We fly mapping surveys for disaster offices after floods and earthquakes, often where no runway is left.
We need a long-range fixed-wing survey drone that takes off and lands vertically. Our own workshop will build and maintain it.

1. Volume and cost: 12 aircraft a year, at no more than 30,000 euros each in parts and labour without the survey payload. Forms and tooling together may cost 12,000 euros.
2. Range: at least 900 km in still air with full payload, cruising at 25 m/s or faster.
3. Hover: at least 3 minutes in total at full take-off mass.
4. Payload: 3 kg, up to 90 × 150 × 110 mm, on four M4 screws at 60 × 80 mm. Our 450 g mapping camera and a laser rangefinder must also look straight down, shielded from vibration.
5. Limits: 70 kg at take-off under our permit; 4.8 m span and 3.2 m length for our landing pads.
6. Loads: 3.8 g in flight, as for light aircraft of the normal category. Landings at 2.5 g, with a quarter of that load as drag.
7. Transport: by trailer, in pieces no longer than 2.8 m and no wider than 1.9 m. Two people must make it ready with hand tools in 45 minutes.
8. Weather: rain, and standing all day in full sun at 40 °C.
9. Safety: one control, reached from clear of every propeller, must stop them all. A short circuit in the wiring of a control surface must not take away the lift in hover.
10. Supplies: field posts have petrol and mains power. Any fuel must be filled from outside, and a spill must not reach electrical equipment.
11. Workshop: we are a sheet, plate and machining shop. We have no laminating room and nobody trained in composites.

# The design

## What 900 km costs in energy

I budget 37 kg dry. The pieces add up to about 42 kg, so I size everything for the heavier aircraft: 42 + 3.5 harness + 11 fuel + 3 payload = 59.5 kg, or 584 N.

With half the fuel gone it weighs 530 N. At an assumed lift-to-drag ratio of 9 the drag is 59 N, and 59 N × 900 km = 14.8 kWh at the propeller. That figure decides the layout.

| Choice | Option | At the brief's limits | Result |
|---|---|---|---|
| Cruise | Batteries only | 14.8 / 0.75 / 0.156 kWh/kg = 126 kg of cells | Breaks the 70 kg limit |
| Cruise | Petrol generator feeding tilting rotors | A 0.8 electrical chain raises 10.5 kg of fuel to 13 kg; four tilt joints carry the hover | Loses |
| Cruise | Petrol pusher, separate electric lift rotors | 14.8 / 0.7 × 0.5 kg/kWh = 10.5 kg, about 14.5 litres | Chosen; the stopped rotors add drag |
| Tail | Two fins and a tailplane | Three surfaces and servos, four corner joints | Loses |
| Tail | Inverted V between the booms | Two servos, three joints; ties the boom ends together | Chosen |
| Wing skin | Carbon laminate | Needs moulds and a laminating room | Ruled out |
| Wing skin | Formed ASA | A 1.3 m skin grows about 4.7 mm over its ribs at 40 K | Loses |
| Wing skin | Birch plywood on plywood ribs | Skin and ribs grow together | Chosen |

## Keeping five discs apart

The lift rotors are 790 mm across, on booms 680 mm either side of the middle. Their axes lie at y = 368 and 2,040 mm from the nose. The rear discs clear the wing's trailing edge by about 79 mm and the tail's leading edge by 95 mm. The 590 mm pusher passes about 50 mm from them and 111 mm above the ground.

The wing spans 4.3 m with about 1.9 m² of area. At a lift coefficient of 1.3 it stalls near 20 m/s, below the 28 m/s cruise.

## Torque at each axis

At take-off the centre of mass lies at y = 1,132, ahead of the rotors' middle at 1,204. A front rotor therefore lifts 158 N and a rear one 133 N.

| Axis | Needs | Has |
|---|---|---|
| Front lift rotor | 5.6 N m in hover (estimate) | 5.5 continuous, 8.3 peak |
| Rear lift rotor | 4.7 N m, in proportion to thrust | the same |
| Pusher | 2.4 kW at 6,500 rpm = 3.5 N m, and under 2 for the generator | 6.8 |
| Aileron | about 1.0 N m at full throw (estimate) | 1.1 continuous, 3.2 stall |
| Ruddervator | about 1.7 N m at full throw, briefly, and 0.35 in trim (estimates) | 1.5 continuous, 4.5 stall |
| Throttle | not measured | 1.1 continuous, 3.2 stall |

The ruddervator's 39 mm horn on a 28 mm servo arm gives it that gearing. Lift motors drive their rotors directly, and two 12 × 24 × 6 mm bearings in each carry the thrust.

## Carrying booms and fuselage on one tube

The centre spar is a 44 × 1.8 mm tube in 7075. At 3.8 g half the lift, 1,109 N at 0.92 m, gives 1,020 N m. Divided by 2,419 mm³ that is 422 MPa, against about 500 at yield, before the weight of wing and booms relieves it. About 5 kg of boom at 0.68 m and 2 kg of outer panel at 1.3 m take off 224 N m, which leaves 329 MPa. The normal category also asks for 1.5 times that load without a break: 494 MPa, against about 540 guaranteed for such tube. That rests on estimated weights, so boom and panel must be weighed.

The 40 × 1.5 mm joiner of each outer panel slides 300 mm into this spar. Where it leaves, 656 N at 0.63 m over 1,683 mm³ gives 246 MPa.

At peak thrust a front rotor bends its 36 × 1.2 mm boom tube with 234 N × 0.81 m = 190 N m, or 172 MPa. A milled link turns this moment into torque in the centre spar, at 39 MPa of shear. The bare tube's end rises about 20 mm in hover.

The fuselage hangs on a 3 mm aluminium ring round the tank and a strap behind it. Both bolt to two blocks on the spar, so the fuselage does not depend on a plywood frame to hang from the wing.

## Landing mostly on the rear legs

The rear feet take 84 % of a level landing: 584 × 2.5 × 0.84 / 2 = 610 N each. The leg is 60 × 8 mm where it leaves its beam, 301 mm inboard of the foot: 184 N m / 640 mm³ = 287 MPa. A quarter as drag, 153 N, twists it too, with 41 MPa of shear: about 305 MPa combined. A brace from each beam to the next frame resists drag.

## Petrol beside 52 volts

The tank's middle lies 92 mm ahead of the centre of mass, so burning the fuel moves that only about 20 mm aft. It slides into a bay lined with a PET trough, under a lid and behind a gasketed bulkhead. Two tubes drain the trough through the belly. Filling and venting pass through a nylon panel in the left flank, because petrol attacks ASA.

Two 7-cell, 16 Ah packs in series supply the lift rotors, each through its own 100 A fuse. The engine's generator recharges them in cruise. A second small pack backs up the autopilot and the main contactor through diodes, so a shorted servo lead cannot drop them. The arming switch opens the contactor and cuts the ignition. It sits on the nose, about 200 mm outside the nearest disc.

The camera plate stands on four gel mounts: 12 N/mm under 0.6 kg gives about 22 Hz, against 70 Hz from the rotors. The payload bolts to a rigid deck above.

## Pieces for a shop without laminating

| Pieces | Material | Process | What it asks of the shape |
|---|---|---|---|
| Fuselage and boom shells, hatch | ASA | vacuum forming, routing | shells split at mid-plane, 1.5° draft at the rim |
| Tail and control-surface skins | ASA | laser cutting, hot bending | one direction of bend |
| Wing skins | 0.8 mm plywood | laser cutting, hot bending | straight lines along the span |
| Ribs, frames, floor | plywood, 3 to 6 mm | laser cutting | flat, with slots that locate |
| Main spar and boom tubes | aluminium 7075-T6 | sawing, jig drilling | stock sections |
| Legs | aluminium 7075-T6 | laser cutting, rolling | constant thickness |
| Saddles, links, motor seats | aluminium 6061-T6 or 7075-T6 | milling | mostly one outline |
| Wing tips, winglets, tail joints | PA12 | powder sintering | hollow, no tool |
| Tank | HDPE | rotomoulding | generous radii |
| Bus bars, links | copper | laser cutting, tinning | flat |

Motors, controllers, rotors, engine, servos, batteries, avionics and fasteners are bought.

## Building it, and taking it apart in a field

Floor, frames and spar come first. The inner wing is built open on the spar, so the bonds of ribs and links are in sight, and the fuselage shells then slide on over it. Tank, switchgear, avionics and engine follow.

Power and signal leads run along the flanks, over the tank's lid and through the ribs. The engine's fuel hose has its own grommets in wing frame and firewall.

In the field each boom slides onto the spars and takes one M5 screw, and each outer panel one M6. The tail takes two M5. The plugs of outer panels and tail mate blind; those of the lift stations latch by hand.

## Check against the brief

1. **Volume and cost:** the processes suit 12 a year. Not costed; formed ASA, plywood, stock tube and sintered nylon serve the aim. Before release, parts, hours and forms must be priced against both limits.
2. **Range and speed:** to be tested. Both rest on the ratio of 9, with stopped rotors and fixed legs in the airflow. Recharging and avionics take about the remaining 0.5 kg of fuel, so 900 km leaves no reserve, and a survey flight needs one: missed. The tank must grow by one, sized once flights have shown the ratio, and its bay with it, as that is full; the weight loads spar and front motors further.
3. **Hover:** to be tested. 16 Ah × 0.8 / 195 A gives 3.9 minutes, but the front motors run 2 % over their continuous rating. Their maker must confirm that for 4 minutes at 40 °C, or stronger ones go in.
4. **Payload:** mass, full size and screw pattern met. On a deck shorter than itself the largest box would lie on the deck's screw heads and leave no way to its own screws, two of which lie right over the camera. The deck is therefore 184 mm long, with its own screws 10 mm beyond the box's ends: the box is bolted on from below, and both go in as one. The lead between the two lift packs runs round ahead of the box, as straight across it would cut 25 mm into its top. Camera and rangefinder look straight down through 46 mm ports in the belly; camera vibration is to be tested.
5. **Limits:** met, at 59.5 kg, 4.30 m span and 2.88 m length over the rotor tips. My own dry budget is missed by 8.5 kg, harness included.
6. **Loads:** to be tested. Tubes and legs stay below yield; bonds and plywood need a load test and a drop test. The centre spar's 494 MPa must be summed again with weighed parts and the larger tank; if it passes 540, the tube needs a thicker wall.
7. **Transport:** sizes met. A boom is 2.63 m long with its rotors on, and the fuselage 1.69 m wide over the rear spar. The 45 minutes are to be tested.
8. **Weather:** full sun missed as built, by the tail's ASA skins, which at 40 K would grow about 3 mm over their plywood web. These must become plywood like the wing's; whether it bends round the tail's tighter nose, and even round the wing's own, has to be tried first. The boom shells would outgrow their tubes by about 4 mm, and the fuselage shells their frame by nearly 5: bonds and buckling must be worked out before release. The rest is to be tested, above all the air inlets in rain.
9. **Safety:** the switch's place is met; the stop circuit, and hover with a shorted servo lead, are to be tested.
10. **Supplies:** outside filling met; the bay's sealing to be tested. Two-stroke oil and a mains charger for the packs, not chosen yet, must travel along.
11. **Workshop:** no piece is laminated here; the tank, the sintered nylon pieces and the circuit board are ordered from outside. The boom shells are 2.2 m long: I must still ask whether you can vacuum-form them, or they are ordered too.

Two hazards stay open. Losing one lift rotor loses the aircraft in hover, and on the way to and from wing flight. The autopilot therefore does both only inside bounds loaded before take-off, over cordoned ground empty of people, into the wind and at no more than 30 m and 24 m/s. A plain fall from there takes 2.5 s and carries 59 m. From 20 m/s up, though, the wing can still carry the aircraft, and at the ratio of 9 a glide from 30 m reaches 270 m, and slowing from 24 to 20 m/s adds about 80 m. Touching down at 20 m/s, it slides about 50 m more at an assumed friction of 0.4. The cordon therefore reaches 400 m beyond those bounds; flights over empty land must confirm that. Whether your crews can keep so much ground empty is yours to answer; if not, it needs more lift rotors. Empty of fuel and with the lift packs out, it balances only 42 mm ahead of its rear feet, so the tail must come off before other work in the nose. Before the packs come out, a prop stands under each boom 330 mm behind those feet, where a plywood former backs the shell. Two padded props, 440 mm high, belong to each aircraft's kit.

The model below still lacks the larger tank and the tail's plywood skins, and both hold up its release. The cordon must be ready before the first hover, and the props before the tail first goes on, as the packs follow it.

design.py (build123d, millimetres) builds the pieces and their assembly, and ends with product, the parts list, where each made piece names the folder of its shop programs. Its other words: bodies: what moves as one, the first standing still; joins: how the copies of a body hold; joints: a tree, each at 0 in the pose drawn; loops: pins that close a linkage; cables: drawn only; order: each copy with the way it comes from, and how far; show: about six seconds of the product at work; yearly: how many are made in a year; spec: the ratings, loads, sizes and flows of such a product; drives: what moves each axis; tools: tool points with their payload; balances: it walks, flies, swims or balances. Part 1 of 6:

FILE: design.py
"""Long-range lift-plus-cruise VTOL survey aircraft: four electric lift rotors on two booms, a petrol pusher, an inverted V tail.

x runs along the span toward the left wing, y aft from the nose, z up from the floor.
"""

import functools
import math
from bisect import bisect
from collections import defaultdict, namedtuple
from itertools import accumulate

from build123d import *



# ---------------------------------------------------------------- fits
GLUE = 0.15  # bond line
TRIM = 0.08  # a formed edge stands so far back from its seam, for the glue
SLIDE, LEAD_IN = 0.2, 0.5  # on the diameter of a field joint, and the chamfer that starts it
SEAM = 0.5  # round a hatch, a cover, or a wing panel where it enters a shell
SEAM_DRAFT = 1.5  # of a half shell at its rim
PLY_RIB, PLY_FRAME, PLY_HEAVY = 3, 4, 6
PITCH = {3: 0.5, 4: 0.7, 5: 0.8, 6: 1.0, 8: 1.25, 12: 1.0}
CLEAR = {3: 3.4, 4: 4.5, 5: 5.5, 6: 6.6, 8: 8.5}
WASHER = {4: (4.3, 9, 0.8), 6: (6.4, 12, 1.6)}  # ISO 7089: bore, outside, thickness
SPRING_WASHER = {5: (5.3, 11, 1.2), 6: (6.4, 14, 1.5), 8: (8.4, 18, 2)}  # DIN 6796, pressed flat
TEE_NUT_HOLE, GROMMET_HOLE, NUT_PAD_D = 5.5, 12, 22  # for an M4 tee nut, and a grommet of 8 mm bore
PANEL_STUD, PANEL_HOLE = 12, 12.2  # M12 x 1 on antenna, switches and fuel fittings
LAP_W, LAP_T = 18, 0.8  # strips that lap the seams of the half shells from inside
PIN_D, PIN_L = 3, 10  # spring pins place and clock what is bonded on a boom's tubes

# ---------------------------------------------------------------- fuselage
# y, half width, belly, crown, fullness (2 is an ellipse), height of the widest line
FUSELAGE = (
    (0, 0, 289, 289, 2.0, 289),
    (30, 38, 279, 326, 2.1, 290),
    (100, 75, 270, 380, 2.2, 291),
    (200, 109, 257, 434, 2.3, 293),
    (300, 130, 245, 469, 2.3, 297),
    (450, 146, 232, 501, 2.4, 305),
    (600, 152, 224, 520, 2.4, 320),
    (800, 154, 220, 535, 2.5, 345),
    (1000, 152, 222, 543, 2.5, 368),
    (1200, 147, 229, 547, 2.5, 386),
    (1400, 133, 256, 539, 2.5, 398),
    (1550, 113, 290, 521, 2.5, 404),
    (1650, 92, 313, 503, 2.6, 406),
    (1720, 76, 326, 486, 2.6, 406),
)
FUSELAGE_WALL, HATCH_WALL = 1.4, 1.1
LAND, LAND_LAP = 12, 8  # a formed strip inside the shell's rim carries the hatch on a foam tape: so far it stands out, and so far it is bonded
LAND_DEPTH = FUSELAGE_WALL + GLUE + LAP_T  # its inner face, from the outside of the skin
HATCH_Z, HATCH_RAKE = 298, 4  # the hatch's rim starts at the nose and climbs
HATCH_STRAIGHT, HATCH_SWEEP_R, HATCH_LENGTH, HATCH_CORNER_R = 480, 1300, 1025, 40
HATCH_LUG, HATCH_LUG_Z = 16, (334, 348, 434)  # six screws hold the hatch
ANTENNA_Y, ANTENNA_D, ANTENNA_H = 912, 76, 17
SWITCH_Y, SWITCH_Z = {"arming": 180, "ignition": 214, "master": 248}, 298  # on the left of the nose, worked from ahead of all five discs

# front faces of the frames
NOSE_FRAME_Y, LEG_FRAME_Y, BATTERY_FRAME_Y, TANK_FRAME_Y, WING_FRAME_Y, MAIN_FRAME_Y, REAR_FRAME_Y, ENGINE_FRAME_Y = 130, 336, 612, 831, 1041, 1257, 1416, 1685
FRAME_RING, BATTERY_FRAME_TOP, CRADLE_Y, CRADLE_TOP = 22, 334, (890, 1180), 290
# The fuselage hangs on metal alone, the wing frame and the wing strap: at 3.8 g they take 1.8 and 0.5 kN, and stay under 0.3 of yield
CARRIER_T, WING_FRAME_RING, CABLE_WINDOW, EDGE_TRIM_WALL = 3, 15, (54, 64), 1
LIMBER_D, DRAIN_D, DRAIN_WALL, DRAIN_X, DRAIN_Y, DRAIN_L = 8, 8, 1, 18, (843, 1246, 1278), (43, 30)  # on the left, tubes lead spilt fuel through the first two holes; the others let out water
AIR_SLOT, AIR_SLOT_Y, AIR_SLOT_Z = (56, 8), 1500, (420, 434, 448)  # inlets under the wing's root, for the generator's controller
FLOOR_W, FLOOR_Z, PACK_FLOOR_W = 156, 258, 208  # top face
DECK_Z, DECK_T, LID_PADS_Y = 456.5, 1.5, (1015, 1195)  # top face of the lid over the tank's bay; two pads under it hold the tank down
BULKHEAD_T, BULKHEAD_LAP, GASKET_T, GASKET_SQUEEZE = 1, 19, 3, 1
BULKHEAD_SCREWS = ((109, 265), (124, 338), (124, 410), (55, 465))
SHELF_W, SHELF_Z = 150, 288
TAB_W, TAB_X = 20, 35
LONGERON_D, LONGERON_WALL = 12, 1
LONGERON_AT, ENGINE_LONGERON_AT = (123.5, 315), (62, 415)

# ---------------------------------------------------------------- legs
LEG_BOLT_Y = 30  # from the frame that carries the beam
LEG_Y = (LEG_FRAME_Y - LEG_BOLT_Y, MAIN_FRAME_Y + PLY_HEAVY + LEG_BOLT_Y)
LEG_TOP, LEG_T, LEG_R, LEG_FOOT_X = 316, 8, 295, 400  # R and FOOT_X on the outside
LEG_ROOT_X, LEG_ROOT_W, LEG_FOOT_W = 18, 60, 25
LEG_BOLTS, LEG_KEY_D = (30, 60), 11  # two M5 at 30 mm, reached through drain holes in the belly
FOOT_WALL, FOOT_H = 2, 20
BEAM_L, BEAM_W, BEAM_T, BEAM_SCREWS = 190, 44, 12, (-85, -45, 45, 85)  # 59 kg landing at 2.5 g: 0.55 of yield in the beam, 0.58 in a leg
# A brace to the next frame keeps each beam from rolling over: with a quarter of the load as drag, 135 N m and 0.6 of yield
BRACE_T, BRACE_H, BRACE_TIP, BRACE_TENON, BRACE_BOLTS = 12, 20, 9, 6, (10, 34)
STRIP_L, STRIP_W, STRIP_T = 190, 16, 3  # spreads the beam's screws over the plywood

# ---------------------------------------------------------------- wing
WING_Z, THICK, CAMBER = 486, 0.13, 0.02  # chord plane; NACA 2413
WING_SKIN, TAIL_SKIN = 0.8, 0.8  # the wing's skins are of the same plywood as its stringers and ribs, so that they grow together in the sun
BOOM_X, SADDLE_W = 680, 46
ROOT_X, TIP_X = 45, 2000
# x, leading edge, chord
INNER_STATIONS = ((ROOT_X, 1052, 585), (160, 1052, 585), (BOOM_X - SADDLE_W / 2, 1062, 502))
OUTER_STATIONS = ((BOOM_X + SADDLE_W / 2, 1062, 503), (TIP_X, 1078, 334))
KINK_X = INNER_STATIONS[1][0]  # the straight and the tapered skins each end on a rib of their own here
INNER_RIBS = (ROOT_X, KINK_X - PLY_RIB, KINK_X, 320, 490, BOOM_X - SADDLE_W / 2 - PLY_RIB)
OUTER_RIBS = (BOOM_X + SADDLE_W / 2, 830, 1006, 1270, 1530, 1750, 1981)
# Stringers, at these shares of the chord, keep the top skin smooth to about 3 g; the spars carry 3.8 g without it
STRINGER_T, STRINGER_H = 2, 8
INNER_STRINGERS = {1: [*(0.08 + 0.07 * k for k in range(11)), 0.88], -1: [*(0.15 + 0.17 * k for k in range(4)), 0.8]}
OUTER_STRINGERS = {1: [0.15 + 0.09 * k for k in range(6)], -1: [0.2, 0.38]}
SHORT_STRINGERS = {1: [0.72, 0.85], -1: [0.56, 0.7, 0.8]}  # inboard of the aileron
NOSE_LAP = 0.024  # a strip laps each skin round the leading edge, over this share of the chord; the ribs start behind it
SPAR_Y, SPAR_Z = 1195, 495
SPAR_D, SPAR_WALL, SPAR_L = 44, 1.8, 2 * BOOM_X + SADDLE_W - 2  # at 3.8 g the three spar tubes stay under 0.6 of yield
JOINER_D, JOINER_WALL, JOINER_FROM, JOINER_TO = 40, 1.5, 402, 1280
TIP_SPAR_D, TIP_SPAR_WALL, TIP_SPAR_FROM, BUSH_L = 25, 0.8, 1160, 12
LOCK_PLUG_L = 14
REAR_SPAR_Y, REAR_SPAR_Z, REAR_SPAR_D, REAR_SPAR_WALL, REAR_SPAR_L = 1396, 498, 12, 1, 1690
SPAR_BLOCK_X, SPAR_BLOCK_T, REAR_BLOCK_T, SPAR_BLOCK_R, SPAR_BLOCK_CHORD = 36, 12, 16, 29, 6
FRONT_BOLTS, SPAR_BLOCK_BOLTS, REAR_BLOCK_BOLTS, SPAR_DOWEL_D, SPAR_DOWEL_L = 7, 13, 6, 8, 40  # bolts lie either side of the spar's axis
# The link turns a boom's pitching moment, 190 N m at most, into torque in the centre spar: 4 MPa in its bond, 0.5 of yield in its chords.
# Its two dowels could carry that alone, with 410 MPa on the spar's wall; pressed in flush, they end just short of the joiner
LINK_T, LINK_R, LINK_CHORD, LINK_WINDOWS = 16, (26, 10), 4, ((34, 112), (117, 186))
LINK_DOWEL_D, LINK_DOWEL_L, LINK_DOWEL_TURN, GLUE_HOLE = 6, 12, 30, 3
BOOM_SCREW_R, BOOM_SCREW_TURN, SLEEVE_D = 29.5, -35, 16  # the screw that keeps a boom on, about the spar
WAY_Y, STATION_Y, WAY_Z = (1120, 1290), (1124, 1275), 494  # cables to the front and to the rear station, and their sockets
PLUG_W, PLUG_H, PLUG_L, PLUG_WALL, PLUG_NOSE = 50, 20, 28, 2, 14  # a station's connector: two 8 mm contacts, and 14 pins at 3 mm
CONTACT_D, CONTACT_X, SIGNAL_PITCH, SIGNAL_X = 8, (-16, -3), 3, 13
SERVO_PLUG_D, SERVO_PLUG_Y, HOLDER_T, PLUG_KEY = 12, 1238, 18, (1.2, 3)  # height and width of a round plug's key
AILERON_X, AILERON_L, AILERON_HINGE, AILERON_TILT, AILERON_RANGE = 1490, 940, 0.76, 6, 20
# x, height over the chord plane, cant, leading edge, chord, thickness; the winglet starts at row WINGLET_ROW
TIP_ROWS = (
    (TIP_X, 0, 0, 1078, 334, THICK),
    (2026, 2, 9, 1087, 323, 0.125),
    (2052, 10, 24, 1114, 295, 0.115),
    (2077, 27, 43, 1160, 249, 0.10),
    (2101, 58, 59, 1212, 203, 0.085),
    (2123, 110, 72, 1272, 159, 0.075),
    (2138, 180, 80, 1343, 118, 0.07),
    (2146, 256, 85, 1412, 80, 0.06),
)
WINGLET_ROW, TIP_WALL, TIP_SPIGOT = 3, 1.3, 15
WINGLET_PINS, WINGLET_PIN_D, WINGLET_PIN_L = (0.22, 0.58), 4, 16  # along the chord

# ---------------------------------------------------------------- control surfaces and their servos
HINGE_D, HINGE_HOLE = 4, 4.1
SHROUD, WEB = 7, 19  # skins and rear web end this far ahead of the hinge
LUG_T, LUG_R, LUG_TONGUE, LUG_PLAY = 2, 5, 9, 2  # at both ends: room for the skins to grow 60 K beyond their rod
HORN_T, HORN_X, HORN_R = 2, 1.5, 4.5
NOSE_SLOT_W, NOSE_SLOT_AFT, HORN_NOTCH = 8, 9, 14
ARM, TAIL_HORN, ROD_L = 28, 39, 80  # other horns are as long as the servo's arm
BALL_D, BALL_W, LINK_L, LINK_HOLE = 7, 7, 18, 3.1
SERVO_L, SERVO_W, SERVO_EARS, SERVO_EAR_T, SERVO_AXIS = 40.4, 20, 54.5, 2.5, 10.1  # standard servo
SERVO_UP, SERVO_DOWN, SERVO_HOLES, SERVO_ARM_Z = 10, 26.7, (49.5, 10), 15.6
COVER_X, COVER_L, COVER_Z, COVER_T = (-53, 18), 62, -16.2, 2
SERVO_FRAME_H, SERVO_FRAME_RAIL = 9, 9
SERVO_Y = SERVO_AXIS - SERVO_L / 2 - ROD_L  # middle of the case, from the hinge
COVER_SCREWS = [(x, SERVO_Y + y) for x in (COVER_X[0] + 4.5, COVER_X[1] - 4.5) for y in (-24, 24)]
SERVO_SCREWS = [(SERVO_Y + a * SERVO_HOLES[0] / 2, b * SERVO_HOLES[1] / 2) for a in (-1, 1) for b in (-1, 1)]
LEAD_Y = -44  # the servo's lead runs along the span here

# ---------------------------------------------------------------- booms and lift stations
BOOM = (
    (108, 0, 466, 466, 2.0, 466),
    (136, 24, 446, 485, 2.1, 466),
    (205, 45, 426, 506, 2.2, 466),
    (300, 58, 413, 523, 2.4, 466),
    (400, 61, 407, 528, 2.5, 466),
    (600, 58, 406, 532, 2.5, 467),
    (900, 53, 410, 537, 2.5, 471),
    (1200, 51, 415, 540, 2.6, 477),
    (1450, 49, 422, 538, 2.6, 483),
    (1650, 46, 444, 534, 2.6, 490),
    (1800, 46, 454, 531, 2.6, 493),
    (1930, 50, 457, 529, 2.6, 495),
    (2040, 54, 466, 528, 2.5, 498),
    (2180, 41, 475, 526, 2.2, 500),
    (2330, 20, 481, 521, 2.0, 501),
)
BOOM_WALL = 0.9
TUBE_D, TUBE_WALL = 36, 1.2
FRONT_TUBE_Z, FRONT_TUBE_Y = 451, (305, 1458)
REAR_TUBE_Z, REAR_TUBE_Y = 501, (1335, 2600)
YOKE_Y, YOKE_T = (1345, 1450), 8
YOKE_WAY_X, YOKE_WAY, LINER_WALL = 11.5, (17, 9.6), 1
SADDLE_R, SADDLE_FLAT, SADDLE_NECK = 27, 26, 32
LOCK_KEY_D = 13
FORMERS = ((770, 447), (1010, 480), (1620, 474), (2170, None))  # y, height of the cable ways
FORMER_WAY_X, FORMER_WAY_D = 27, 17
MOTOR_Y, MOTOR_PLATE_Z = (368, 2040), (518, 523)
MOTOR_PLATE_L, MOTOR_PLATE_W, MOTOR_PLATE_T = 124, 76, 4
SEAT_Y, SEAT_T, SEAT_R, SEAT_SCREW_X = 53, 8, 23, 16
MOTOR_D, MOTOR_H, MOTOR_BASE_D, MOTOR_PCD, MOTOR_LEADS_X = 90, 48, 70, 40, 28  # four M4 on a 40 mm circle
MOTOR_BEARINGS = (3, 33)  # 6901: 12 x 24 x 6
ROTOR_D, ROTOR_PITCH, ROTOR_HUB_D, ROTOR_HUB_T, ROTOR_PCD, PILOT_D = 790, 265, 44, 10, 23, 10  # 10 mm pilot, four M4 on a 23 mm circle
ROTOR_CLAMP_D, ROTOR_CLAMP_T = 36, 3
ROTOR_PARKED = {(1, 0): -66, (1, 1): -6, (-1, 0): 0, (-1, 1): 20}
ESC_Y, ESC_DROP, ESC_L, ESC_W, ESC_H = (545, 1865), 42, 104, 64, 20
SINK_L, SINK_W, SINK_T, SINK_FINS, SINK_FIN_T, SINK_FIN_H = 160, 50, 3, 6, 2, 16
SINK_PITCH = (SINK_W - SINK_FIN_T) / (SINK_FINS - 1)
ESC_SCREW_Y, HANGER_Y, HANGER_FOOT, ESC_WAY_H = 42, 73, 30, 7  # the boom is cut back so far above the sink that the controller drops out with it

# ---------------------------------------------------------------- tail
TAIL_SLOPE, TAIL_LE, TAIL_CHORD, TAIL_HINGE, TAIL_RANGE = 46, 2530, 245, 167, 25
TAIL_SPAN, TAIL_INCIDENCE = 868, 2.5  # each panel is set nose down about its mid chord
TAIL_REACH = BOOM_X / math.cos(math.radians(TAIL_SLOPE))
TAIL_STUB = (TAIL_REACH - TAIL_SPAN) / 2
APEX_Z = REAR_TUBE_Z + BOOM_X * math.tan(math.radians(TAIL_SLOPE))
TAIL_SPAR_Y, TAIL_SPAR_D, TAIL_SPAR_WALL, TAIL_SPAR_IN = 30, 12, 1, 32
TAIL_RIBS = (-(TAIL_SPAN - PLY_RIB) / 2, -240, HORN_X + COVER_X[0] - PLY_RIB / 2, 200, (TAIL_SPAN - PLY_RIB) / 2)
# y, radius
SOCKET_PROFILE = ((2480, 19.5), (2500, 21), (2610, 21), (2700, 17), (2790, 9), (2850, 2))
APEX_PROFILE, APEX_POD_Z = ((2468, 6), (2485, 17), (2530, 28), (2590, 31), (2690, 25), (2780, 14), (2846, 2)), 12
FAIRING_WALL = 1.6
END_PLUG_L, TAIL_PLUG_D, TAIL_PLUG_L, TAIL_LOCK_Y, TAIL_LOCK_R = 30, 16, 14, 2585, 20.5
PITOT_D, PITOT_L, PITOT_OUT, PITOT_STATIC = 8, 180, 132, 40  # its static holes lie five diameters behind the tip and 92 mm ahead of the pod
COMPASS, COMPASS_Y = (22, 16, 7), 75  # beside the apex, about 1 m from the nearest power lead

# ---------------------------------------------------------------- engine
CRANK_Z, ENGINE_PITCH = 406, 80  # four M6 on a square of 80
MOUNT_D, MOUNT_H, DAMPER_D, DAMPER_H = 25, 20, 15, 15
# The firewall carries the engine and its electronics, and comes out with them through the open tail
FIREWALL_Y, FIREWALL_T, FIREWALL_PLAY = ENGINE_FRAME_Y + PLY_HEAVY, 3, 1
FIREWALL_SCREWS = [(0, CRANK_Z + 67), (0, CRANK_Z - 67), (63, CRANK_Z - 18), (-63, CRANK_Z - 18)]
ENGINE_WINDOW, GLAND_D, GLAND_Z = (96, 104), 14, 364
ENGINE_Y = FIREWALL_Y + FIREWALL_T + MOUNT_H
# along the crankshaft, from the engine's mounting face
ENGINE_LUG_T, CYLINDER_Y, CYLINDER_STAGGER, GENERATOR_Y, HUB_Y = 6.5, 81, 8, 136, 196
CRANKCASE_R, CYLINDER_REACH, EXHAUST_X, EXHAUST_Z, EXHAUST_SCREW_Y = 35, 112, 66, -36, 15
THROTTLE_AT, THROTTLE_RANGE = (-20, 111, 58), 37.5
BRACKET_T, BRACKET_R, BRACKET_L, BRACKET_H, BRACKET_FOOT, BRACKET_Z = 2, 2, 64, 37, 22, 36
BRACKET_SCREWS = [(THROTTLE_AT[0] + 4, y) for y in (18, 42)]
PUSHER_D, PUSHER_PITCH, PUSHER_HUB_T, PUSHER_PCD, PUSHER_PARKED = 590, 300, 24, 29, 17  # 10 mm pilot, six M5 on a 29 mm circle
SPINNER_D, SPINNER_L, SPINNER_BORE, SPINNER_HOLE, PROP_WASHER_T = 46, 72, 39, 5.1, 5  # its screw centres the spinner
SILENCER_D, SILENCER_Z = 60, (-178, -62)
# The tank holds 15 litres and 3 % more. It may come 1 % large and swell 1.5 % in petrol: it has 4 mm a side, 5.5 above and 12 along its length, taken up by foam
TANK_W, TANK_H, TANK_Y, TANK_WALL = 220, 191, (835, 1245), 3
TANK_R_LOW, TANK_R_HIGH, TANK_R_END, TANK_PLAY = 42, 15, 12, 4
TANK_STEP, TANK_STEP_Z, TANK_STEP_R = 9, (97, 113), 20  # the top of its front wall stands back, for the stopper and the hoses
TANK_PAD, THIN_PAD = (50, 60, 15), (50, 140, 8)
BAY_LINER_T, BAY_LINER_H, BAY_R_HIGH = 0.5, 184, 12  # a fuel-proof trough lines the bay, and keeps the hoses from the sliding tank
HOSE_NOTCH, HOSE_NOTCH_Z, HOSE_GAP, HOSE_GAP_R = (11, 40), 376, (40, 52), 8  # the hoses wait in this notch of the bay's mouth while the tank goes by; the liner's gap lets them in
TANK_Z = FLOOR_Z + BAY_LINER_T
STOPPER_Z, STOPPER_D, NIPPLE_PITCH = 398, 36, 14  # in the tank's front wall
FILTER_L, FILTER_D, FILTER_SOCKET = 48, 9, 6  # on the stopper's nipple, behind the bulkhead
HOSE_D, FILLER_SPOT = 6, (985, STOPPER_Z)  # y and z: it is filled and breathes through a nylon panel in the left flank
FILLER_BODY, FILLER_DROP, FILLER_LAP, FILLER_FACE, GUTTER = (32, 64), 4, 8, (-2.5, 1.2), (20, 8)  # FACE: inside and outside, from the skin; GUTTER: reach and height

# ---------------------------------------------------------------- batteries, power and avionics
# What is changed or used up lies next to the wing: camera and payload between the two lift packs, and the tank behind them
BAY_Y, PAD_L, PAD_W, PAD_T, STRAP_W, STRAP_T = 722, 140, 50, 4, 25, 1.5
PACK_L, PACK_W, PACK_H, PACK_X, PACK_STRAPS = 200, 64, 100, 82, (BAY_Y - 35, BAY_Y + 35)
PACK_SOCKET_X, PACK_SOCKET_Y, BULLET_D, BULLET_L, BULLET_PIN = 24, -68, 13, 26, 14  # two sockets in each pack's lid, from its middle
SMALL_PACK_Y, AVIONICS_PACK, AVIONICS_PACK_X, CONTROL_PACK, CONTROL_PACK_X = 205, (70, 140, 12), -42, (34, 105, 16), 29  # on the nose shelf
BUS_X, BUS_Y, BUS_L, BUS_W, BUS_T, BUS_PITCH, BUS_BLOCK_H = 22, 403, 106, 14, 6, 18, 12
BUS_STUDS = [BUS_PITCH * (k - 2.5) for k in range(6)]  # the last takes the feed
BUS_SCREWS, BUS_WALL, BUS_COVER_Z = (-36, 36), 1.2, 22
MIDI_PITCH, MIDI_W, MIDI_TAB, MIDI_BODY = 30, 12, 1, (15, 8)  # MIDI fuse: two M5 at 30 mm
FUSE_POST_W = 13  # a copper block under the far end of each branch fuse
TERMINAL_T, TERMINAL_REACH, MAIN_REACH, TERMINAL_BARREL = 2, 14, 16, 14
MEGA_PITCH, MEGA_TABS, MEGA_BODY = 50.8, (68.6, 16.2, 2), (29, 19, 10.7)  # MEGA fuse: two M8 at 50.8 mm
HOLDER_GAP, HOLDER_STUD_L, HOLDER_COVER_H = 34, 17, 30
CONTACTOR_PAD, COPPER_T, COPPER_W = 16, 3, 15  # flat links join fuse, contactor and plus bar, all at one height
FEED_Z = FLOOR_Z + BUS_BLOCK_H + TERMINAL_T + 4
TRAY_W, TRAY_L, TRAY_T, TRAY_Y, TRAY_POSTS, POST_H, POST_STUD = 152, 170, 2, 525, (68, 50), 70, 8
TRAY_Z = FLOOR_Z + POST_H + DAMPER_H + TRAY_T
BOARD_W, BOARD_L, BOARD_T, BOARD_CORNER, BOARD_Y, BOARD_LIFT = 116, 92, 1.6, 3, 560, 8
BOARD_HOLES, BOARD_HOLE_D = (53, 41), 3.2
# the board's connectors: x, y from its middle
BOARD_PLUGS = {"autopilot": (-31, -40), "switches": (-10, -39), "control battery": (6, -39), "battery": (24, -38), "contactor": (41, -39), "payload": (0, 39), "engine": (50, 19),
               **{f"{hand} {name}": (x, y) for hand, x in (("left", 50), ("right", -50)) for name, y in (("front", -29), ("rear", -12), ("servos", 4))}}
PAYLOAD_W, PAYLOAD_L, PAYLOAD_T, PAYLOAD_PITCH = 90, 190, 2, (78, 120)  # four M4
PAYLOAD_Z = FLOOR_Z + DAMPER_H + PAYLOAD_T
# The gel carries the camera's plate alone. The 3 kg payload, 90 x 150 x 110 at most, is bolted or strapped on a rigid deck above it, whose posts also snub that plate
LOAD_DECK, LOAD_POSTS, LOAD_PITCH, SNUB_D = (92, 184), (30, 85), (60, 80), 13  # four M4 for the load, from below; the posts stand beyond its ends, so that load and deck go in as one
LOAD_Z = FLOOR_Z + POST_H + PAYLOAD_T
PORT_Y, PORT_D, LENS_D, LENS_WAY_D = (BAY_Y + 35, BAY_Y - 40), 46, 40, 52  # ports of camera and rangefinder

# Boxed units: size, the step from one of the two screws to the other, thread, where they stand (x, y; on the firewall x, z), and the thickness of their ears, if any
Unit = namedtuple("Unit", "size pitch thread at ears", defaults=[0])
FUSE = Unit((80, 26, BUS_BLOCK_H - MEGA_TABS[2]), (24, 0), 4, (20, 590), 3)
CONTACTOR = Unit((44, 52, 62), (56, 0), 4, (BUS_X, 502), 3)
CURRENT_SENSOR = Unit((30, 20, 30), (0, 32), 4, (-BUS_X, 536), 3)
PACK_FUSES = Unit((60, 24, 22), (44, 0), 3, (-48, 343))  # on the leg frame, next to the two small packs
AUTOPILOT = Unit((80, 46, 24), (0, 32), 3, (-18, 470))
RADIO = Unit((30, 50, 16), (0, 36), 3, (44, 472))
CAMERA = Unit((66, 70, 44), (0, 56), 3, (0, PORT_Y[0]))
RANGEFINDER = Unit((44, 66, 20), (0, 56), 3, (0, PORT_Y[1]))
GENERATOR_CONTROLLER = Unit((64, 22, 90), (40, 0), 4, (0, 367))
IGNITION = Unit((44, 26, 44), (30, 0), 4, (0, 423))
# The pusher draws air from the flanks' inlets through a finned duct on the generator's controller and out through the firewall: at 5 m/s its 56 W make it 28 K warmer than the air
DUCT_H, DUCT_BASE, DUCT_WALL, DUCT_WAYS, DUCT_SCREW_Y = 28, 3, 1.5, 9, 35

UP = (Align.CENTER, Align.CENTER, Align.MIN)
DOWN = (Align.CENTER, Align.CENTER, Align.MAX)
SIDES = (1, -1)
LEFT, AFT, ALOFT = Vector(1, 0, 0), Vector(0, 1, 0), Vector(0, 0, 1)
LENGTHWISE = Plane((0, 0, 0), LEFT, AFT)  # z aft, y downward


# ================================================================ shapes that several pieces share

Bore = namedtuple("Bore", "at along d depth tapped", defaults=[False])


def tap_drill_depth(bore):
    return bore.depth + 2 * PITCH[bore.d]


def drilled(bores):
    """Sinks holes into the part being built; a tapped one has its tap drill's room below the thread."""
    for bore in bores:
        mouth = Plane(bore.at, z_dir=bore.along)
        hole = Solid.make_cylinder(bore.d / 2, bore.depth, mouth)
        if bore.tapped:
            hole = hole.fuse(Solid.make_cylinder((bore.d - PITCH[bore.d]) / 2, tap_drill_depth(bore), mouth))
        add(hole, mode=Mode.SUBTRACT)


def circles(d, spots, mode=Mode.SUBTRACT):
    with Locations(*spots):
        Circle(d / 2, mode=mode)


def corners(x, y, about=(0, 0)):
    return [(about[0] + a * x, about[1] + b * y) for a in SIDES for b in SIDES]


def pair(x, y):
    return [(x, y), (-x, y)]


def on_circle(d, count, start=0):
    return [(d / 2 * math.cos(a), d / 2 * math.sin(a)) for a in (math.radians(start + 360 * k / count) for k in range(count))]


def plate(sketch, thickness):
    """A flat piece, about its middle plane."""
    with BuildPart() as flat:
        extrude(Pos(0, 0, -thickness / 2) * sketch, amount=thickness, dir=(0, 0, 1))
    return flat.part


def tube(d, wall, length, bores=(), lead_in=0):
    """A length of tube, or of rod if wall is 0, from z = 0."""
    with BuildPart() as stock:
        Cylinder(d / 2, length, align=UP)
        if lead_in:
            chamfer(stock.edges().filter_by(GeomType.CIRCLE), lead_in)
        if wall:
            Hole(d / 2 - wall)
        drilled(bores)
    return stock.part


def beyond(z, side=1, mode=Mode.SUBTRACT):
    """All that lies above a height in the sketch being drawn, or below it."""
    with Locations((0, z + side * 300)):
        Rectangle(600, 600, mode=mode)


def opposite(part):
    """The other hand of a piece."""
    with BuildPart() as other:
        add(part.solid().mirror(Plane.YZ))
    return other.part


def lathed(profile):
    """A solid of revolution about z, from radii and heights."""
    return Solid.revolve(Face(Wire.make_polygon([(r, 0, z) for r, z in profile])), 360, Axis.Z)


def closed(*edges):
    return Wire([*edges, Edge.make_line(edges[-1] @ 1, edges[0] @ 0)])


def smooth(knots, rows, s):
    """The row at s, on curves through the given rows that never overshoot them."""
    k = max(min(bisect(knots, s), len(rows) - 1) - 1, 0)
    h, out = knots[k + 1] - knots[k], []
    t = (s - knots[k]) / h
    for column in zip(*rows):
        rates = [(b - a) / (v - u) for a, b, u, v in zip(column, column[1:], knots, knots[1:])]
        slopes = [rates[0], *(2 * p * q / (p + q) if p * q > 0 else 0 for p, q in zip(rates, rates[1:])), rates[-1]]
        out.append((1 + 2 * t) * (1 - t) ** 2 * column[k] + t * (1 - t) ** 2 * h * slopes[k] + t * t * (3 - 2 * t) * column[k + 1] + t * t * (t - 1) * h * slopes[k + 1])
    return out


# ---------------------------------------------------------------- fuselage and boom bodies

def row_at(rows, y, inset=0.0):
    """Half width, belly, crown, fullness and widest line at y, inset square to the skin."""
    nose = rows[0][0]
    outer = lambda at: smooth([math.sqrt(r[0] - nose) for r in rows], [r[1:] for r in rows], math.sqrt(max(at - nose, 0)))
    near = [(outer(y - inset * math.sin(a)), inset * math.cos(a)) for a in map(math.radians, range(-24, 85, 6) if inset else [0])]
    return min(r[0] - w for r, w in near), max(r[1] + w for r, w in near), min(r[2] - w for r, w in near), *outer(y)[3:]


def flank(row, lean=SEAM_DRAFT, count=18):
    """One side of a section, from crown to belly, in x and height."""
    half, belly, crown, power, mid = row
    fine = []
    for a in (math.pi * k / 240 for k in range(241)):
        r = (abs(math.sin(a)) ** power + abs(math.cos(a)) ** power) ** (-1 / power)
        x, high = half * r * math.sin(a), crown - mid if a < math.pi / 2 else mid - belly
        fine.append(Vector(x, mid + r * math.cos(a) * (high - x * math.tan(math.radians(SEAM_DRAFT)))))
    run = [0, *accumulate((b - a).length for a, b in zip(fine, fine[1:]))]
    spots = [(bisect(run, s := run[-1] * k / count) - 1, s) for k in range(1, count)]
    points = [Vector(0, crown), *(fine[i] + (fine[i + 1] - fine[i]) * ((s - run[i]) / (run[i + 1] - run[i])) for i, s in spots), Vector(0, belly)]
    ways = [Vector(side, -math.tan(math.radians(lean))) * (run[-1] / count) for side in SIDES]
    return Edge.make_spline(points, ways, parameters=list(range(count + 1)), scale=False)


def stations(first, last, count=52):
    """Places along a body, close together at its ends and closest at its nose."""
    return [first + (last - first) * (0.02 * u + 2.74 * u * u - 1.76 * u ** 3) for u in (k / count for k in (0, 0.5, 1, 1.5, 2, 2.6, 3.2, *range(4, count + 1)))]


def across(y):
    return Plane.XZ.offset(-y)


def body_flanks(rows, inset, lean):
    """With an inset they bound the room inside, which runs out of the open tail."""
    return [(across(y), flank(row_at(rows, y, inset), lean)) for y in stations(rows[0][0] + 1 + inset, rows[-1][0] + inset)]


@functools.cache
def half_body(rows, inset=0.0):
    """The half on +x."""
    return Solid.make_loft([plane * closed(side) for plane, side in body_flanks(rows, inset, SEAM_DRAFT)])


def half_hollow(rows, wall):
    """The room inside a half shell; it stands just past the seam, to leave that open."""
    return Pos(-0.02, 0, 0) * half_body(rows, wall)


def whole_body(rows, inset=0.0):
    return Solid.make_loft([plane * Wire([side, side.mirror(Plane.YZ)]) for plane, side in body_flanks(rows, inset, 0)])


def section(rows, y, thickness, inset):
    """The outline that a frame of that thickness at y can have inside the skin."""
    front, back = row_at(rows, y, inset), row_at(rows, y + thickness, inset)
    side = flank((min(front[0], back[0]), max(front[1], back[1]), min(front[2], back[2]), *row_at(rows, y + thickness / 2)[3:]))
    return Face(Wire([side, side.mirror(Plane.YZ)]))


def on_skin(rows, y, z=None):
    """The point of the outer skin at y and z on +x, or of its crown, and the way out of it."""
    def point(at, height):
        if z is None:
            return Vector(height, at, row_at(rows, at)[2])
        side, low, high = flank(row_at(rows, at)), 0, 1
        for _ in range(24):
            low, high = ((low + high) / 2, high) if (side @ ((low + high) / 2)).Y > z + height else (low, (low + high) / 2)
        return Vector((side @ low).X, at, z + height)
    normal = (point(y + 2, 0) - point(y - 2, 0)).cross(point(y, 2) - point(y, -2)).normalized()
    return point(y, 0), normal if z else -normal


def half_width(rows, y, z, inset):
    """Of the room inside, above the widest line."""
    half, _, crown, power, mid = row_at(rows, y, inset)
    x = half
    for _ in range(6):
        x = half * (1 - ((z - mid) / (crown - mid - x * math.tan(math.radians(SEAM_DRAFT)))) ** power) ** (1 / power)
    return x


def lap_height(rows, wall, side, y):
    """Where the edges of a seam's strip meet the shell: under the crown (side 1) or over the belly (-1)."""
    half, belly, crown, power, mid = row_at(rows, y, wall + GLUE)
    high = (crown - mid if side > 0 else mid - belly) - LAP_W / 2 * math.tan(math.radians(SEAM_DRAFT))
    return mid + side * high * (1 - (LAP_W / 2 / half) ** power) ** (1 / power)


Lap = namedtuple("Lap", "rows wall side first last")


def lap_line(lap, depth):
    """Along a seam's strip, in y and z, at a depth under its bonded face."""
    count = max(round((lap.last - lap.first) / 30), 8)
    face = Edge.make_spline([Vector(y, lap_height(*lap[:3], y)) for y in (lap.first + (lap.last - lap.first) * k / count for k in range(count + 1))])
    return Edge.make_spline([face @ t + (face % t).cross(ALOFT) * lap.side * depth for t in (k / count for k in range(count + 1))])


def lap_strip(lap, bores=()):
    with BuildPart() as strip:
        extrude(Plane.YZ * Face(skin_ring([lap_line(lap, 0)], [lap_line(lap, LAP_T)])), amount=LAP_W / 2, both=True)
        drilled(bores)
    return strip.part


def lap_notches(laps, y, thickness):
    """Notches the frame being drawn for the strips that cross it."""
    for lap in laps:
        if lap.first < y < lap.last:
            face = lap.side * min(lap.side * lap_height(*lap[:3], at) for at in (y, y + thickness))
            with Locations((0, face + lap.side * (10 - LAP_T - GLUE))):
                Rectangle(LAP_W + 2 * GLUE, 20, mode=Mode.SUBTRACT)


def cut_across(cuts, reach):
    """Cuts outlines, drawn in y and z, through the half shell being built."""
    for cut in cuts:
        extrude(Plane.YZ.offset(-1) * cut, amount=reach, dir=(1, 0, 0), mode=Mode.SUBTRACT)


# ---------------------------------------------------------------- aerofoils

def foil_point(u, side, thick=THICK, camber=CAMBER):
    """NACA four-digit section of chord 1; side 1 is the upper face, -1 the lower, 0 the camber line."""
    half = 5 * thick * (0.2969 * math.sqrt(u) - 0.126 * u - 0.3516 * u ** 2 + 0.2843 * u ** 3 - 0.1036 * u ** 4)
    return Vector(u, camber * (1 - ((u - 0.4) / (0.4 if u < 0.4 else 0.6)) ** 2) + side * half)


def foil(lead, chord, side, grow=0.0, end=1.0, thick=THICK, camber=CAMBER, count=16):
    """One face of a section, from the leading edge to end, moved outward by grow."""
    spot = lambda s: foil_point(end * s * s * (1.5 - 0.5 * s), side, thick, camber) * chord + Vector(lead, 0)
    way = lambda s: (spot(min(s + 1e-4, 1)) - spot(max(s - 1e-4, 0))) / (min(s + 1e-4, 1) - max(s - 1e-4, 0)) / count
    points = [spot(0) - Vector(grow, 0), *(spot(s) + Vector(-way(s).Y, way(s).X).normalized() * side * grow for s in (k / count for k in range(1, count))), spot(1) + Vector(0, side * grow)]
    nose = Vector(0, side * way(0).length * max(1 + grow / (1.1 * thick ** 2 * chord), 0.3))
    return Edge.make_spline(points, [nose, way(1)], parameters=list(range(count + 1)), scale=False)


def foil_ring(lead, chord, grow=0.0, end=1.0, **shape):
    upper, lower = (foil(lead, chord, side, grow, end, **shape) for side in SIDES)
    return Wire([upper, Edge.make_line(upper @ 1, lower @ 1), lower])


def skin_ring(outer, inner):
    """The wall between two faces that run the same way, each a list of edges."""
    return Wire([*outer, Edge.make_line(outer[-1] @ 1, inner[-1] @ 1), *inner[::-1], Edge.make_line(inner[0] @ 0, outer[0] @ 0)])


def station_at(table, x):
    """Leading edge and chord of a wing panel at x."""
    (x0, lead0, chord0), (x1, lead1, chord1) = table[:2] if x < table[1][0] else table[-2:]
    t = (x - x0) / (x1 - x0)
    return lead0 + (lead1 - lead0) * t, chord0 + (chord1 - chord0) * t


def wing_point(table, x, u, side):
    lead, chord = station_at(table, x)
    spot = foil_point(u, side) * chord
    return Vector(x, lead + spot.X, spot.Y)


def wing_height(table, x, y, side):
    lead, chord = station_at(table, x)
    return wing_point(table, x, (y - lead) / chord, side).Z


def panel_skin(table, side, wall, end=1.0, camber=CAMBER):
    rings = [Plane.YZ.offset(x) * skin_ring(*([foil(lead, chord, side, grow, end, camber=camber)] for grow in (wall, 0))) for x, lead, chord in table]
    return Solid.make_loft(rings, ruled=True)


def nose_line(lead, chord, depth, camber=CAMBER):
    """Round the leading edge from the bottom skin to the top, at a depth under them."""
    line = Edge.make_spline([foil_point(NOSE_LAP * t * t, math.copysign(1, t), camber=camber) * chord + Vector(lead, 0) for t in (k / 12 for k in range(-12, 13))])
    return Edge.make_spline([line @ t + (line % t).cross(ALOFT) * depth for t in (k / 16 for k in range(17))])


def nose_strip(ends, camber=CAMBER):
    """ends: x, leading edge and chord."""
    with BuildPart() as strip:
        add(Solid.make_loft([Plane.YZ.offset(x) * skin_ring(*([nose_line(lead, chord, depth, camber)] for depth in (GLUE, GLUE + LAP_T))) for x, lead, chord in ends], ruled=True))
    return strip.part


def blunt(lead, chord):
    """Cuts the nose off the rib being drawn, for the strip."""
    with Locations((lead + NOSE_LAP * chord + 2 * SEAM, 0)):
        Rectangle(60, 120, align=(Align.MAX, Align.CENTER), mode=Mode.SUBTRACT)


def keyed_round(d, grow=0.0):
    """The section of a round plug or socket, with its key at +x."""
    with BuildSketch() as outline:
        Circle(d / 2 + grow)
        Rectangle(d / 2 + PLUG_KEY[0] + grow, PLUG_KEY[1] + 2 * grow, align=(Align.MIN, Align.CENTER))
    return outline.sketch


def wing_window(lead, chord):
    """Where a wing panel enters a shell; it ends as wide as the cutter."""
    with BuildSketch() as window:
        add(Face(foil_ring(lead, chord, WING_SKIN + SEAM)))
        with Locations((lead + chord - 18, 0.4)):
            SlotOverall(44, 6.4)
    return Pos(0, WING_Z) * window.sketch


# ---------------------------------------------------------------- control surfaces

Surface = namedtuple("Surface", "length wall noses chords tilt horn")  # nose radius and chord behind the hinge, at both ends


def aileron_frame():
    """x along the hinge, y toward the trailing edge, in the wing's coordinates."""
    hinge = lambda x: wing_point(OUTER_STATIONS, x, AILERON_HINGE, 0)
    along = (hinge(AILERON_X + 1) - hinge(AILERON_X)).normalized()
    return Plane(hinge(AILERON_X), along, along.cross(wing_point(OUTER_STATIONS, AILERON_X, 1, 0) - hinge(AILERON_X)))


def aileron_cut(s, u, side):
    """Where the wing's line u crosses the plane square to the hinge at s, in the aileron's y and z."""
    a, b = (AILERON_AT.to_local_coords(wing_point(OUTER_STATIONS, row[0], u, side)) for row in OUTER_STATIONS)
    spot = a + (b - a) * ((s - a.X) / (b.X - a.X))
    return Vector(spot.Y, spot.Z)


def aileron_depth(s, y, side):
    """Height of the wing's inner face at y from the hinge."""
    low, high = 0.2, 1.0
    for _ in range(20):
        low, high = ((low + high) / 2, high) if aileron_cut(s, (low + high) / 2, side).X < y else (low, (low + high) / 2)
    return aileron_cut(s, low, side).Y


AILERON_AT = aileron_frame()
AILERON = Surface(AILERON_L, TAIL_SKIN, [aileron_depth(s, 0, 1) - 0.1 for s in (-AILERON_L / 2, AILERON_L / 2)], [aileron_cut(s, 1, 0).X for s in (-AILERON_L / 2, AILERON_L / 2)], AILERON_TILT, ARM)
TAIL_NOSE = foil_point(TAIL_HINGE / TAIL_CHORD, 1, camber=0).Y * TAIL_CHORD - 0.2
RUDDERVATOR = Surface(TAIL_SPAN - 2 * (LUG_T + LUG_PLAY) - 3, TAIL_SKIN, [TAIL_NOSE] * 2, [TAIL_CHORD - TAIL_HINGE] * 2, 0, TAIL_HORN)


def surface_at(surface, s):
    t = s / surface.length + 0.5
    return [a + (b - a) * t for a, b in (surface.noses, surface.chords)]


def surface_face(surface, s, grow):
    """The upper face of a control surface at s: a round nose about the hinge and a straight flank."""
    nose, chord = surface_at(surface, s)
    slope, r = math.asin(nose / chord), nose + grow
    shoulder = Vector(r * math.sin(slope), r * math.cos(slope))
    edge = Vector(chord, grow / math.cos(slope)) if grow >= 0 else shoulder + (Vector(chord + grow / math.sin(slope), 0) - shoulder) * 0.8
    return [Edge.make_three_point_arc((-r, 0), (-r * math.sqrt(0.5), r * math.sqrt(0.5)), shoulder), Edge.make_line(shoulder, edge)]


def nose_slot():
    return rounded(NOSE_SLOT_W, 40, 3.2, (0, NOSE_SLOT_AFT - 20))


def horn_notch():
    return rounded(NOSE_SLOT_W, 40, 3.2, (HORN_X, 20 - HORN_NOTCH))


def rounded(width, height, radius, at):
    with BuildSketch() as shape:
        with Locations(at):
            RectangleRounded(width, height, radius)
    return shape.sketch


def surface_skin(surface):
    ends = (-surface.length / 2, surface.length / 2)
    with BuildPart() as skin:
        add(Solid.make_loft([Plane.YZ.offset(s) * skin_ring(surface_face(surface, s, surface.wall), surface_face(surface, s, 0)) for s in ends], ruled=True))
        extrude(nose_slot(), amount=40, both=True, mode=Mode.SUBTRACT)
    return skin.part


def surface_rib(surface, s, horn=False):
    upper = surface_face(surface, s, -GLUE)
    lower = [edge.mirror(Plane.XZ) for edge in upper]
    with BuildSketch() as rib:
        add(Face(Wire([*upper, Edge.make_line(upper[1] @ 1, lower[1] @ 1), *lower])))
        if horn:
            with Locations(Rot(0, 0, surface.tilt)):
                with Locations((0, -surface.horn / 2)):
                    SlotCenterToCenter(surface.horn, 2 * HORN_R, rotation=90)
                circles(LINK_HOLE, [(0, -surface.horn)])
        circles(HINGE_HOLE, [(0, 0)])
    return plate(rib.sketch, HORN_T if horn else PLY_RIB)


def lug_places(surface):
    end = surface.length / 2 + LUG_PLAY + LUG_T / 2
    return -end, -HORN_X, end


def rear_web(surface, length, depth):
    """The web that carries the hinge lugs; depth(s, side) is the skin's inner face."""
    ends = (-length / 2, length / 2)
    with BuildSketch() as web:
        Polygon(*[(s, depth(s, -1) + GLUE) for s in ends], *[(s, depth(s, 1) - GLUE) for s in ends[::-1]], align=None)
        with Locations(*[(s, 0) for s in lug_places(surface)]):
            Rectangle(LUG_T + 2 * GLUE, LUG_TONGUE + 2 * GLUE, mode=Mode.SUBTRACT)
    return plate(web.sketch, PLY_RIB)


def servo_at(surface):
    """The frame of servo and linkage, in the surface's own: its origin is the horn's middle on the hinge."""
    return Pos(HORN_X, 0, 0) * Rot(surface.tilt, 0, 0)


def servo_window(at):
    """The opening for a servo cover, seen from below; at is the servo's frame."""
    middle = (at * Pos(sum(COVER_X) / 2, SERVO_Y, COVER_Z)).position
    turn = Plane(at).x_dir
    return Pos(middle.X, middle.Y) * Rot(0, 0, math.degrees(math.atan2(turn.Y, turn.X))) * rounded(COVER_X[1] - COVER_X[0] + 2 * SEAM, COVER_L + 2 * SEAM, 4 + SEAM, (0, 0))


# ================================================================ fuselage

HATCH_AT = Pos(0, 0, HATCH_Z) * Rot(HATCH_RAKE, 0, 0)
FLOOR_Y = (LEG_FRAME_Y + PLY_HEAVY, MAIN_FRAME_Y)
SHELF_Y = (NOSE_FRAME_Y + PLY_FRAME, LEG_FRAME_Y)
LUG_Y = (NOSE_FRAME_Y - HATCH_LUG / 2, LEG_FRAME_Y - HATCH_LUG / 2, TANK_FRAME_Y + PLY_HEAVY + HATCH_LUG / 2)
LUG_DEPTH = (HATCH_WALL + 0.45, HATCH_WALL + 0.3, LAND_DEPTH + 0.3)  # the rear pair lies behind the land
HATCH_SCREWS = [on_skin(FUSELAGE, y, z) for y, z in zip(LUG_Y, HATCH_LUG_Z)]
ANTENNA_AT = on_skin(FUSELAGE, ANTENNA_Y)
SWITCH_AT = {name: on_skin(FUSELAGE, y, SWITCH_Z) for name, y in SWITCH_Y.items()}
FILLER_AT = on_skin(FUSELAGE, *FILLER_SPOT)
FILLER_PLANE = Plane(FILLER_AT[0], ALOFT.cross(FILLER_AT[1]), FILLER_AT[1])
FRONT_KEEL, REAR_KEEL, SPINE = FUSELAGE_LAPS = [Lap(FUSELAGE, FUSELAGE_WALL, *run) for run in ((-1, 60, 650), (-1, 790, 1680), (1, 1025, 1680))]


def through_skin(spot, d):
    point, out = spot
    return Bore(point + out * 4, -out, d, 10)


def under_skin(spot, d):
    """The middle of a flat face of that diameter whose rim bears on the shell from inside."""
    point, out = spot
    rim = [Plane(point, z_dir=out).from_local_coords(at) for at in on_circle(d, 12)]
    return point - out * (FUSELAGE_WALL + TRIM + max((point - on_skin(FUSELAGE, at.Y, at.Z)[0]).dot(out) for at in rim))


def hatch_outline(grow=0.0):
    """The hatch from the side, along its rim."""
    sweep = HATCH_LENGTH + grow - HATCH_STRAIGHT
    corner = (HATCH_LENGTH + grow, HATCH_SWEEP_R - math.sqrt((HATCH_SWEEP_R + grow) ** 2 - sweep ** 2))
    with BuildSketch() as outline:
        with BuildLine():
            Polyline(corner, (corner[0], 300), (-60, 300), (-60, -grow), (HATCH_STRAIGHT, -grow))
            TangentArc((HATCH_STRAIGHT, -grow), corner, tangent=(1, 0))
        make_face()
        fillet(outline.vertices().sort_by_distance(corner)[0], HATCH_CORNER_R + grow)
    return outline.sketch


def hatch_side(grow):
    """The hatch's outline, in the fuselage's y and z."""
    return Pos(0, HATCH_Z) * Rot(0, 0, HATCH_RAKE) * hatch_outline(grow)


def hatch_opening():
    """Inside the land, which rises beside the tank's bay to meet its lid."""
    with BuildSketch() as opening:
        add(hatch_side(-LAND))
        Polygon((TANK_FRAME_Y - 70, DECK_Z - 80), (WING_FRAME_Y, DECK_Z - 80), (WING_FRAME_Y, DECK_Z + 3), (TANK_FRAME_Y - 4, DECK_Z + 3), align=None, mode=Mode.SUBTRACT)
        fillet([v for v in opening.vertices() if TANK_FRAME_Y - 70 < v.X < HATCH_LENGTH - 60 and v.Y < DECK_Z + 4], 12)
    return opening.sketch

def leg_slot(y, high=LEG_T + 7):
    return rounded(LEG_ROOT_W + 5, high, 3.5, (y, LEG_TOP - LEG_T - 5 + high / 2))


def fuselage_cuts():
    """Hatch opening, wing root, and the slots of the front and the rear leg."""
    root = Pos(0, GLUE - SEAM) * wing_window(*INNER_STATIONS[0][1:])  # the shell is bonded onto the top skin
    return [hatch_side(SEAM), root, leg_slot(LEG_Y[0], 30), leg_slot(LEG_Y[1])]


def air_slots():
    return [rounded(*AIR_SLOT, 3.5, (AIR_SLOT_Y, z)) for z in AIR_SLOT_Z]


def filler_window():
    return rounded(*(size + 2 * SEAM for size in FILLER_BODY), 4 + SEAM, (FILLER_SPOT[0], FILLER_SPOT[1] - FILLER_DROP))


def land_cuts():
    """Hatch opening, and notches for the front leg and the switches."""
    first, *_, last = SWITCH_Y.values()
    return [hatch_opening(), leg_slot(LEG_Y[0]), rounded(last - first + 32, 21, 3.5, ((first + last) / 2, SWITCH_Z))]


DRAIN_HOLE, DRAIN_BORE, DRAIN_SPOTS = DRAIN_D + 2 * GLUE, DRAIN_D - 2 * DRAIN_WALL, [(DRAIN_X, y) for y in DRAIN_Y[:2]]
FUSELAGE_BORES = [*(Bore((x, y, 225), (0, 0, 1), LEG_KEY_D, 45) for x in LEG_BOLTS for y in LEG_Y), *(Bore((0, y, 215), (0, 0, 1), PORT_D, 20) for y in PORT_Y),
                  *(Bore((DRAIN_X, y, row_at(FUSELAGE, y)[1] - 3), (0, 0, 1), DRAIN_HOLE, 12) for y in DRAIN_Y)]
LEFT_BORES = [through_skin(spot, PANEL_HOLE) for spot in SWITCH_AT.values()]
LAND_TOOLING = [on_skin(FUSELAGE, y, (HATCH_AT * Pos(0, y, LAND / 2 - 1)).position.Z) for y in (130, HATCH_STRAIGHT)]  # it is screwed down here to be routed
LAND_BORES = [through_skin(spot, CLEAR[4]) for spot in (*LAND_TOOLING, HATCH_SCREWS[2])]
HATCH_BORES = [Bore((HATCH_AT.inverse() * Pos(b.at)).position, b.along.rotate(Axis.X, -HATCH_RAKE), b.d, b.depth) for b in (
    *(through_skin([Vector(side * v.X, v.Y, v.Z) for v in spot], CLEAR[4]) for spot in HATCH_SCREWS for side in SIDES), through_skin(ANTENNA_AT, PANEL_HOLE))]


@functools.cache
def fuselage_shell():
    with BuildPart() as shell:
        add(half_body(FUSELAGE))
        add(half_hollow(FUSELAGE, FUSELAGE_WALL), mode=Mode.SUBTRACT)
        split(bisect_by=Plane.YZ.offset(TRIM))
        cut_across(fuselage_cuts() + air_slots(), 170)
        drilled(FUSELAGE_BORES)
    return shell.part


def make_fuselage_shell_left():
    with BuildPart() as shell:
        add(fuselage_shell())
        cut_across([filler_window()], 170)
        drilled(LEFT_BORES)
    return shell.part


def make_fuselage_shell_right():
    return opposite(fuselage_shell())


@functools.cache
def hatch_land():
    with BuildPart() as land:
        add(half_body(FUSELAGE, LAND_DEPTH - LAP_T))
        add(half_hollow(FUSELAGE, LAND_DEPTH), mode=Mode.SUBTRACT)
        for edge in (Plane.YZ.offset(TRIM), -across(LAND)):
            split(bisect_by=edge)
        extrude(Plane.YZ.offset(-1) * hatch_side(LAND_LAP), amount=170, dir=(1, 0, 0), mode=Mode.INTERSECT)
        cut_across(land_cuts(), 170)
        drilled(LAND_BORES)
    return land.part


def make_hatch_land_left():
    return hatch_land()


def make_hatch_land_right():
    return opposite(hatch_land())


def make_filler_panel():
    """Carries both fuel valves, and its flange covers the shell's cut edge. A gutter under their barbs weeps to the outside. z points outward, y up."""
    (width, high), (inside, outside), (reach, deep), wall = FILLER_BODY, FILLER_FACE, GUTTER, 1.2
    low = -FILLER_DROP - high / 2 + 4
    with BuildPart() as panel:
        extrude(Pos(0, 0, outside) * rounded(width + 2 * FILLER_LAP, high + 2 * FILLER_LAP, 4 + FILLER_LAP, (0, -FILLER_DROP)), amount=-6)
        add(FILLER_PLANE.location.inverse() * Pos(GLUE, 0, 0) * half_body(FUSELAGE), mode=Mode.SUBTRACT)
        extrude(Pos(0, 0, inside) * rounded(width, high, 4, (0, -FILLER_DROP)), amount=outside - inside)
        for grow, mode in ((0, Mode.ADD), (wall, Mode.SUBTRACT)):
            with BuildSketch(Plane.YZ):
                Polygon((low - 3 + grow, inside), (low + grow, inside - reach + grow), (low + deep - 3, inside - reach + grow), (low + deep - 3, inside), align=None)
            extrude(amount=width / 2 - 2 - grow, both=True, mode=mode)
        drilled([*(Bore((0, side * NIPPLE_PITCH, outside), -ALOFT, PANEL_HOLE + 0.2, outside - inside) for side in SIDES), Bore((0, low - 0.2, outside), -ALOFT, 3, outside - inside)])
    return panel.part


def make_front_keel_strip():
    return lap_strip(FRONT_KEEL)


def make_rear_keel_strip():
    return lap_strip(REAR_KEEL)


def make_spine_strip():
    return lap_strip(SPINE)


def make_hatch():
    with BuildPart() as hatch:
        add(HATCH_AT.inverse() * whole_body(FUSELAGE))
        add(HATCH_AT.inverse() * whole_body(FUSELAGE, HATCH_WALL), mode=Mode.SUBTRACT)
        extrude(Plane.YZ.offset(-170) * hatch_outline(), amount=340, dir=(1, 0, 0), mode=Mode.INTERSECT)
        drilled(HATCH_BORES)
    return hatch.part


def lug_frame(k):
    """z out through a hatch screw, x round the fuselage; the origin lies just under the skin."""
    point, out = HATCH_SCREWS[k]
    return Plane(point - out * LUG_DEPTH[k], Vector(0, 1, 0).cross(out), out)


def hatch_lug(k):
    frame_face = lug_frame(k).location.inverse() * Pos(0, LUG_Y[k] - HATCH_LUG / 2, 0)
    with BuildPart() as lug:
        Box(HATCH_LUG - 2, 2 * HATCH_LUG, HATCH_LUG - 2, align=DOWN)
        with Locations(frame_face):
            Box(1200, HATCH_LUG, 1200, align=(Align.CENTER, Align.MIN, Align.CENTER), mode=Mode.INTERSECT)
        Cylinder(2.5, 9, align=DOWN, mode=Mode.SUBTRACT)  # heat-set insert M4
    return lug.part


def make_hatch_lug_nose():
    return hatch_lug(0)


def make_hatch_lug_front():
    return hatch_lug(1)


def make_hatch_lug_rear():
    return hatch_lug(2)


def land_height(y):
    """Of the land's lower edge; above it, a frame stands back."""
    sweep = HATCH_SWEEP_R - math.sqrt((HATCH_SWEEP_R + LAND_LAP) ** 2 - max(y - HATCH_STRAIGHT, 0) ** 2)
    return (HATCH_AT * Pos(0, y, sweep - GLUE)).position.Z


def frame_outline(y, thickness, limber=True):
    """limber: a notch at the keel lets water run on to the drains."""
    with BuildSketch() as outline:
        add(section(FUSELAGE, y, thickness, FUSELAGE_WALL + GLUE))
        if y < HATCH_LENGTH:
            beyond(land_height(y))
            add(section(FUSELAGE, y, thickness, LAND_DEPTH + GLUE))
        lap_notches(FUSELAGE_LAPS, y, thickness)
        if limber:
            circles(LIMBER_D, [(0, row_at(FUSELAGE, y)[1] + FUSELAGE_WALL + 2)])
    return outline.sketch


def frame_window(y, above, below=600, ring=FRAME_RING):
    """The opening inside a frame's ring, between two heights."""
    with BuildSketch() as window:
        add(section(FUSELAGE, y, 0, ring))
        beyond(above, -1)
        beyond(below)
    return window.sketch


def bay_section(grow=0.0):
    """The tank's bay, from the floor to the lid."""
    return tub(TANK_W + 2 * TANK_PLAY, DECK_Z - DECK_T - FLOOR_Z, BAY_R_HIGH, grow, FLOOR_Z)


def tank_way():
    """Opens the frame being drawn for the floor, and for the liner in which the tank slides."""
    add(bay_section(GLUE), mode=Mode.SUBTRACT)
    with Locations((0, FLOOR_Z - PLY_FRAME - GLUE)):
        Rectangle(FLOOR_W + 2 * GLUE, 20, align=(Align.CENTER, Align.MIN), mode=Mode.SUBTRACT)


def brace_mortise():
    with Locations((0, LEG_TOP + BEAM_T + BRACE_TENON / 2)):
        Rectangle(BRACE_T + 2 * GLUE, BRACE_TENON + 2 * GLUE, mode=Mode.SUBTRACT)


def cable_window(grow=0.0):
    """In wing frame and wing strap, about the spar's height."""
    return rounded(*(size + 2 * grow for size in CABLE_WINDOW), 6 + grow, (0, 0))


def tab_slots(top):
    with Locations(*pair(TAB_X, top - PLY_FRAME / 2)):
        Rectangle(TAB_W + 2 * GLUE, PLY_FRAME + 2 * GLUE, mode=Mode.SUBTRACT)


def windows(width, height, spots):
    with Locations(*spots):
        RectangleRounded(width, height, min(width, height, 30) * 0.4, mode=Mode.SUBTRACT)
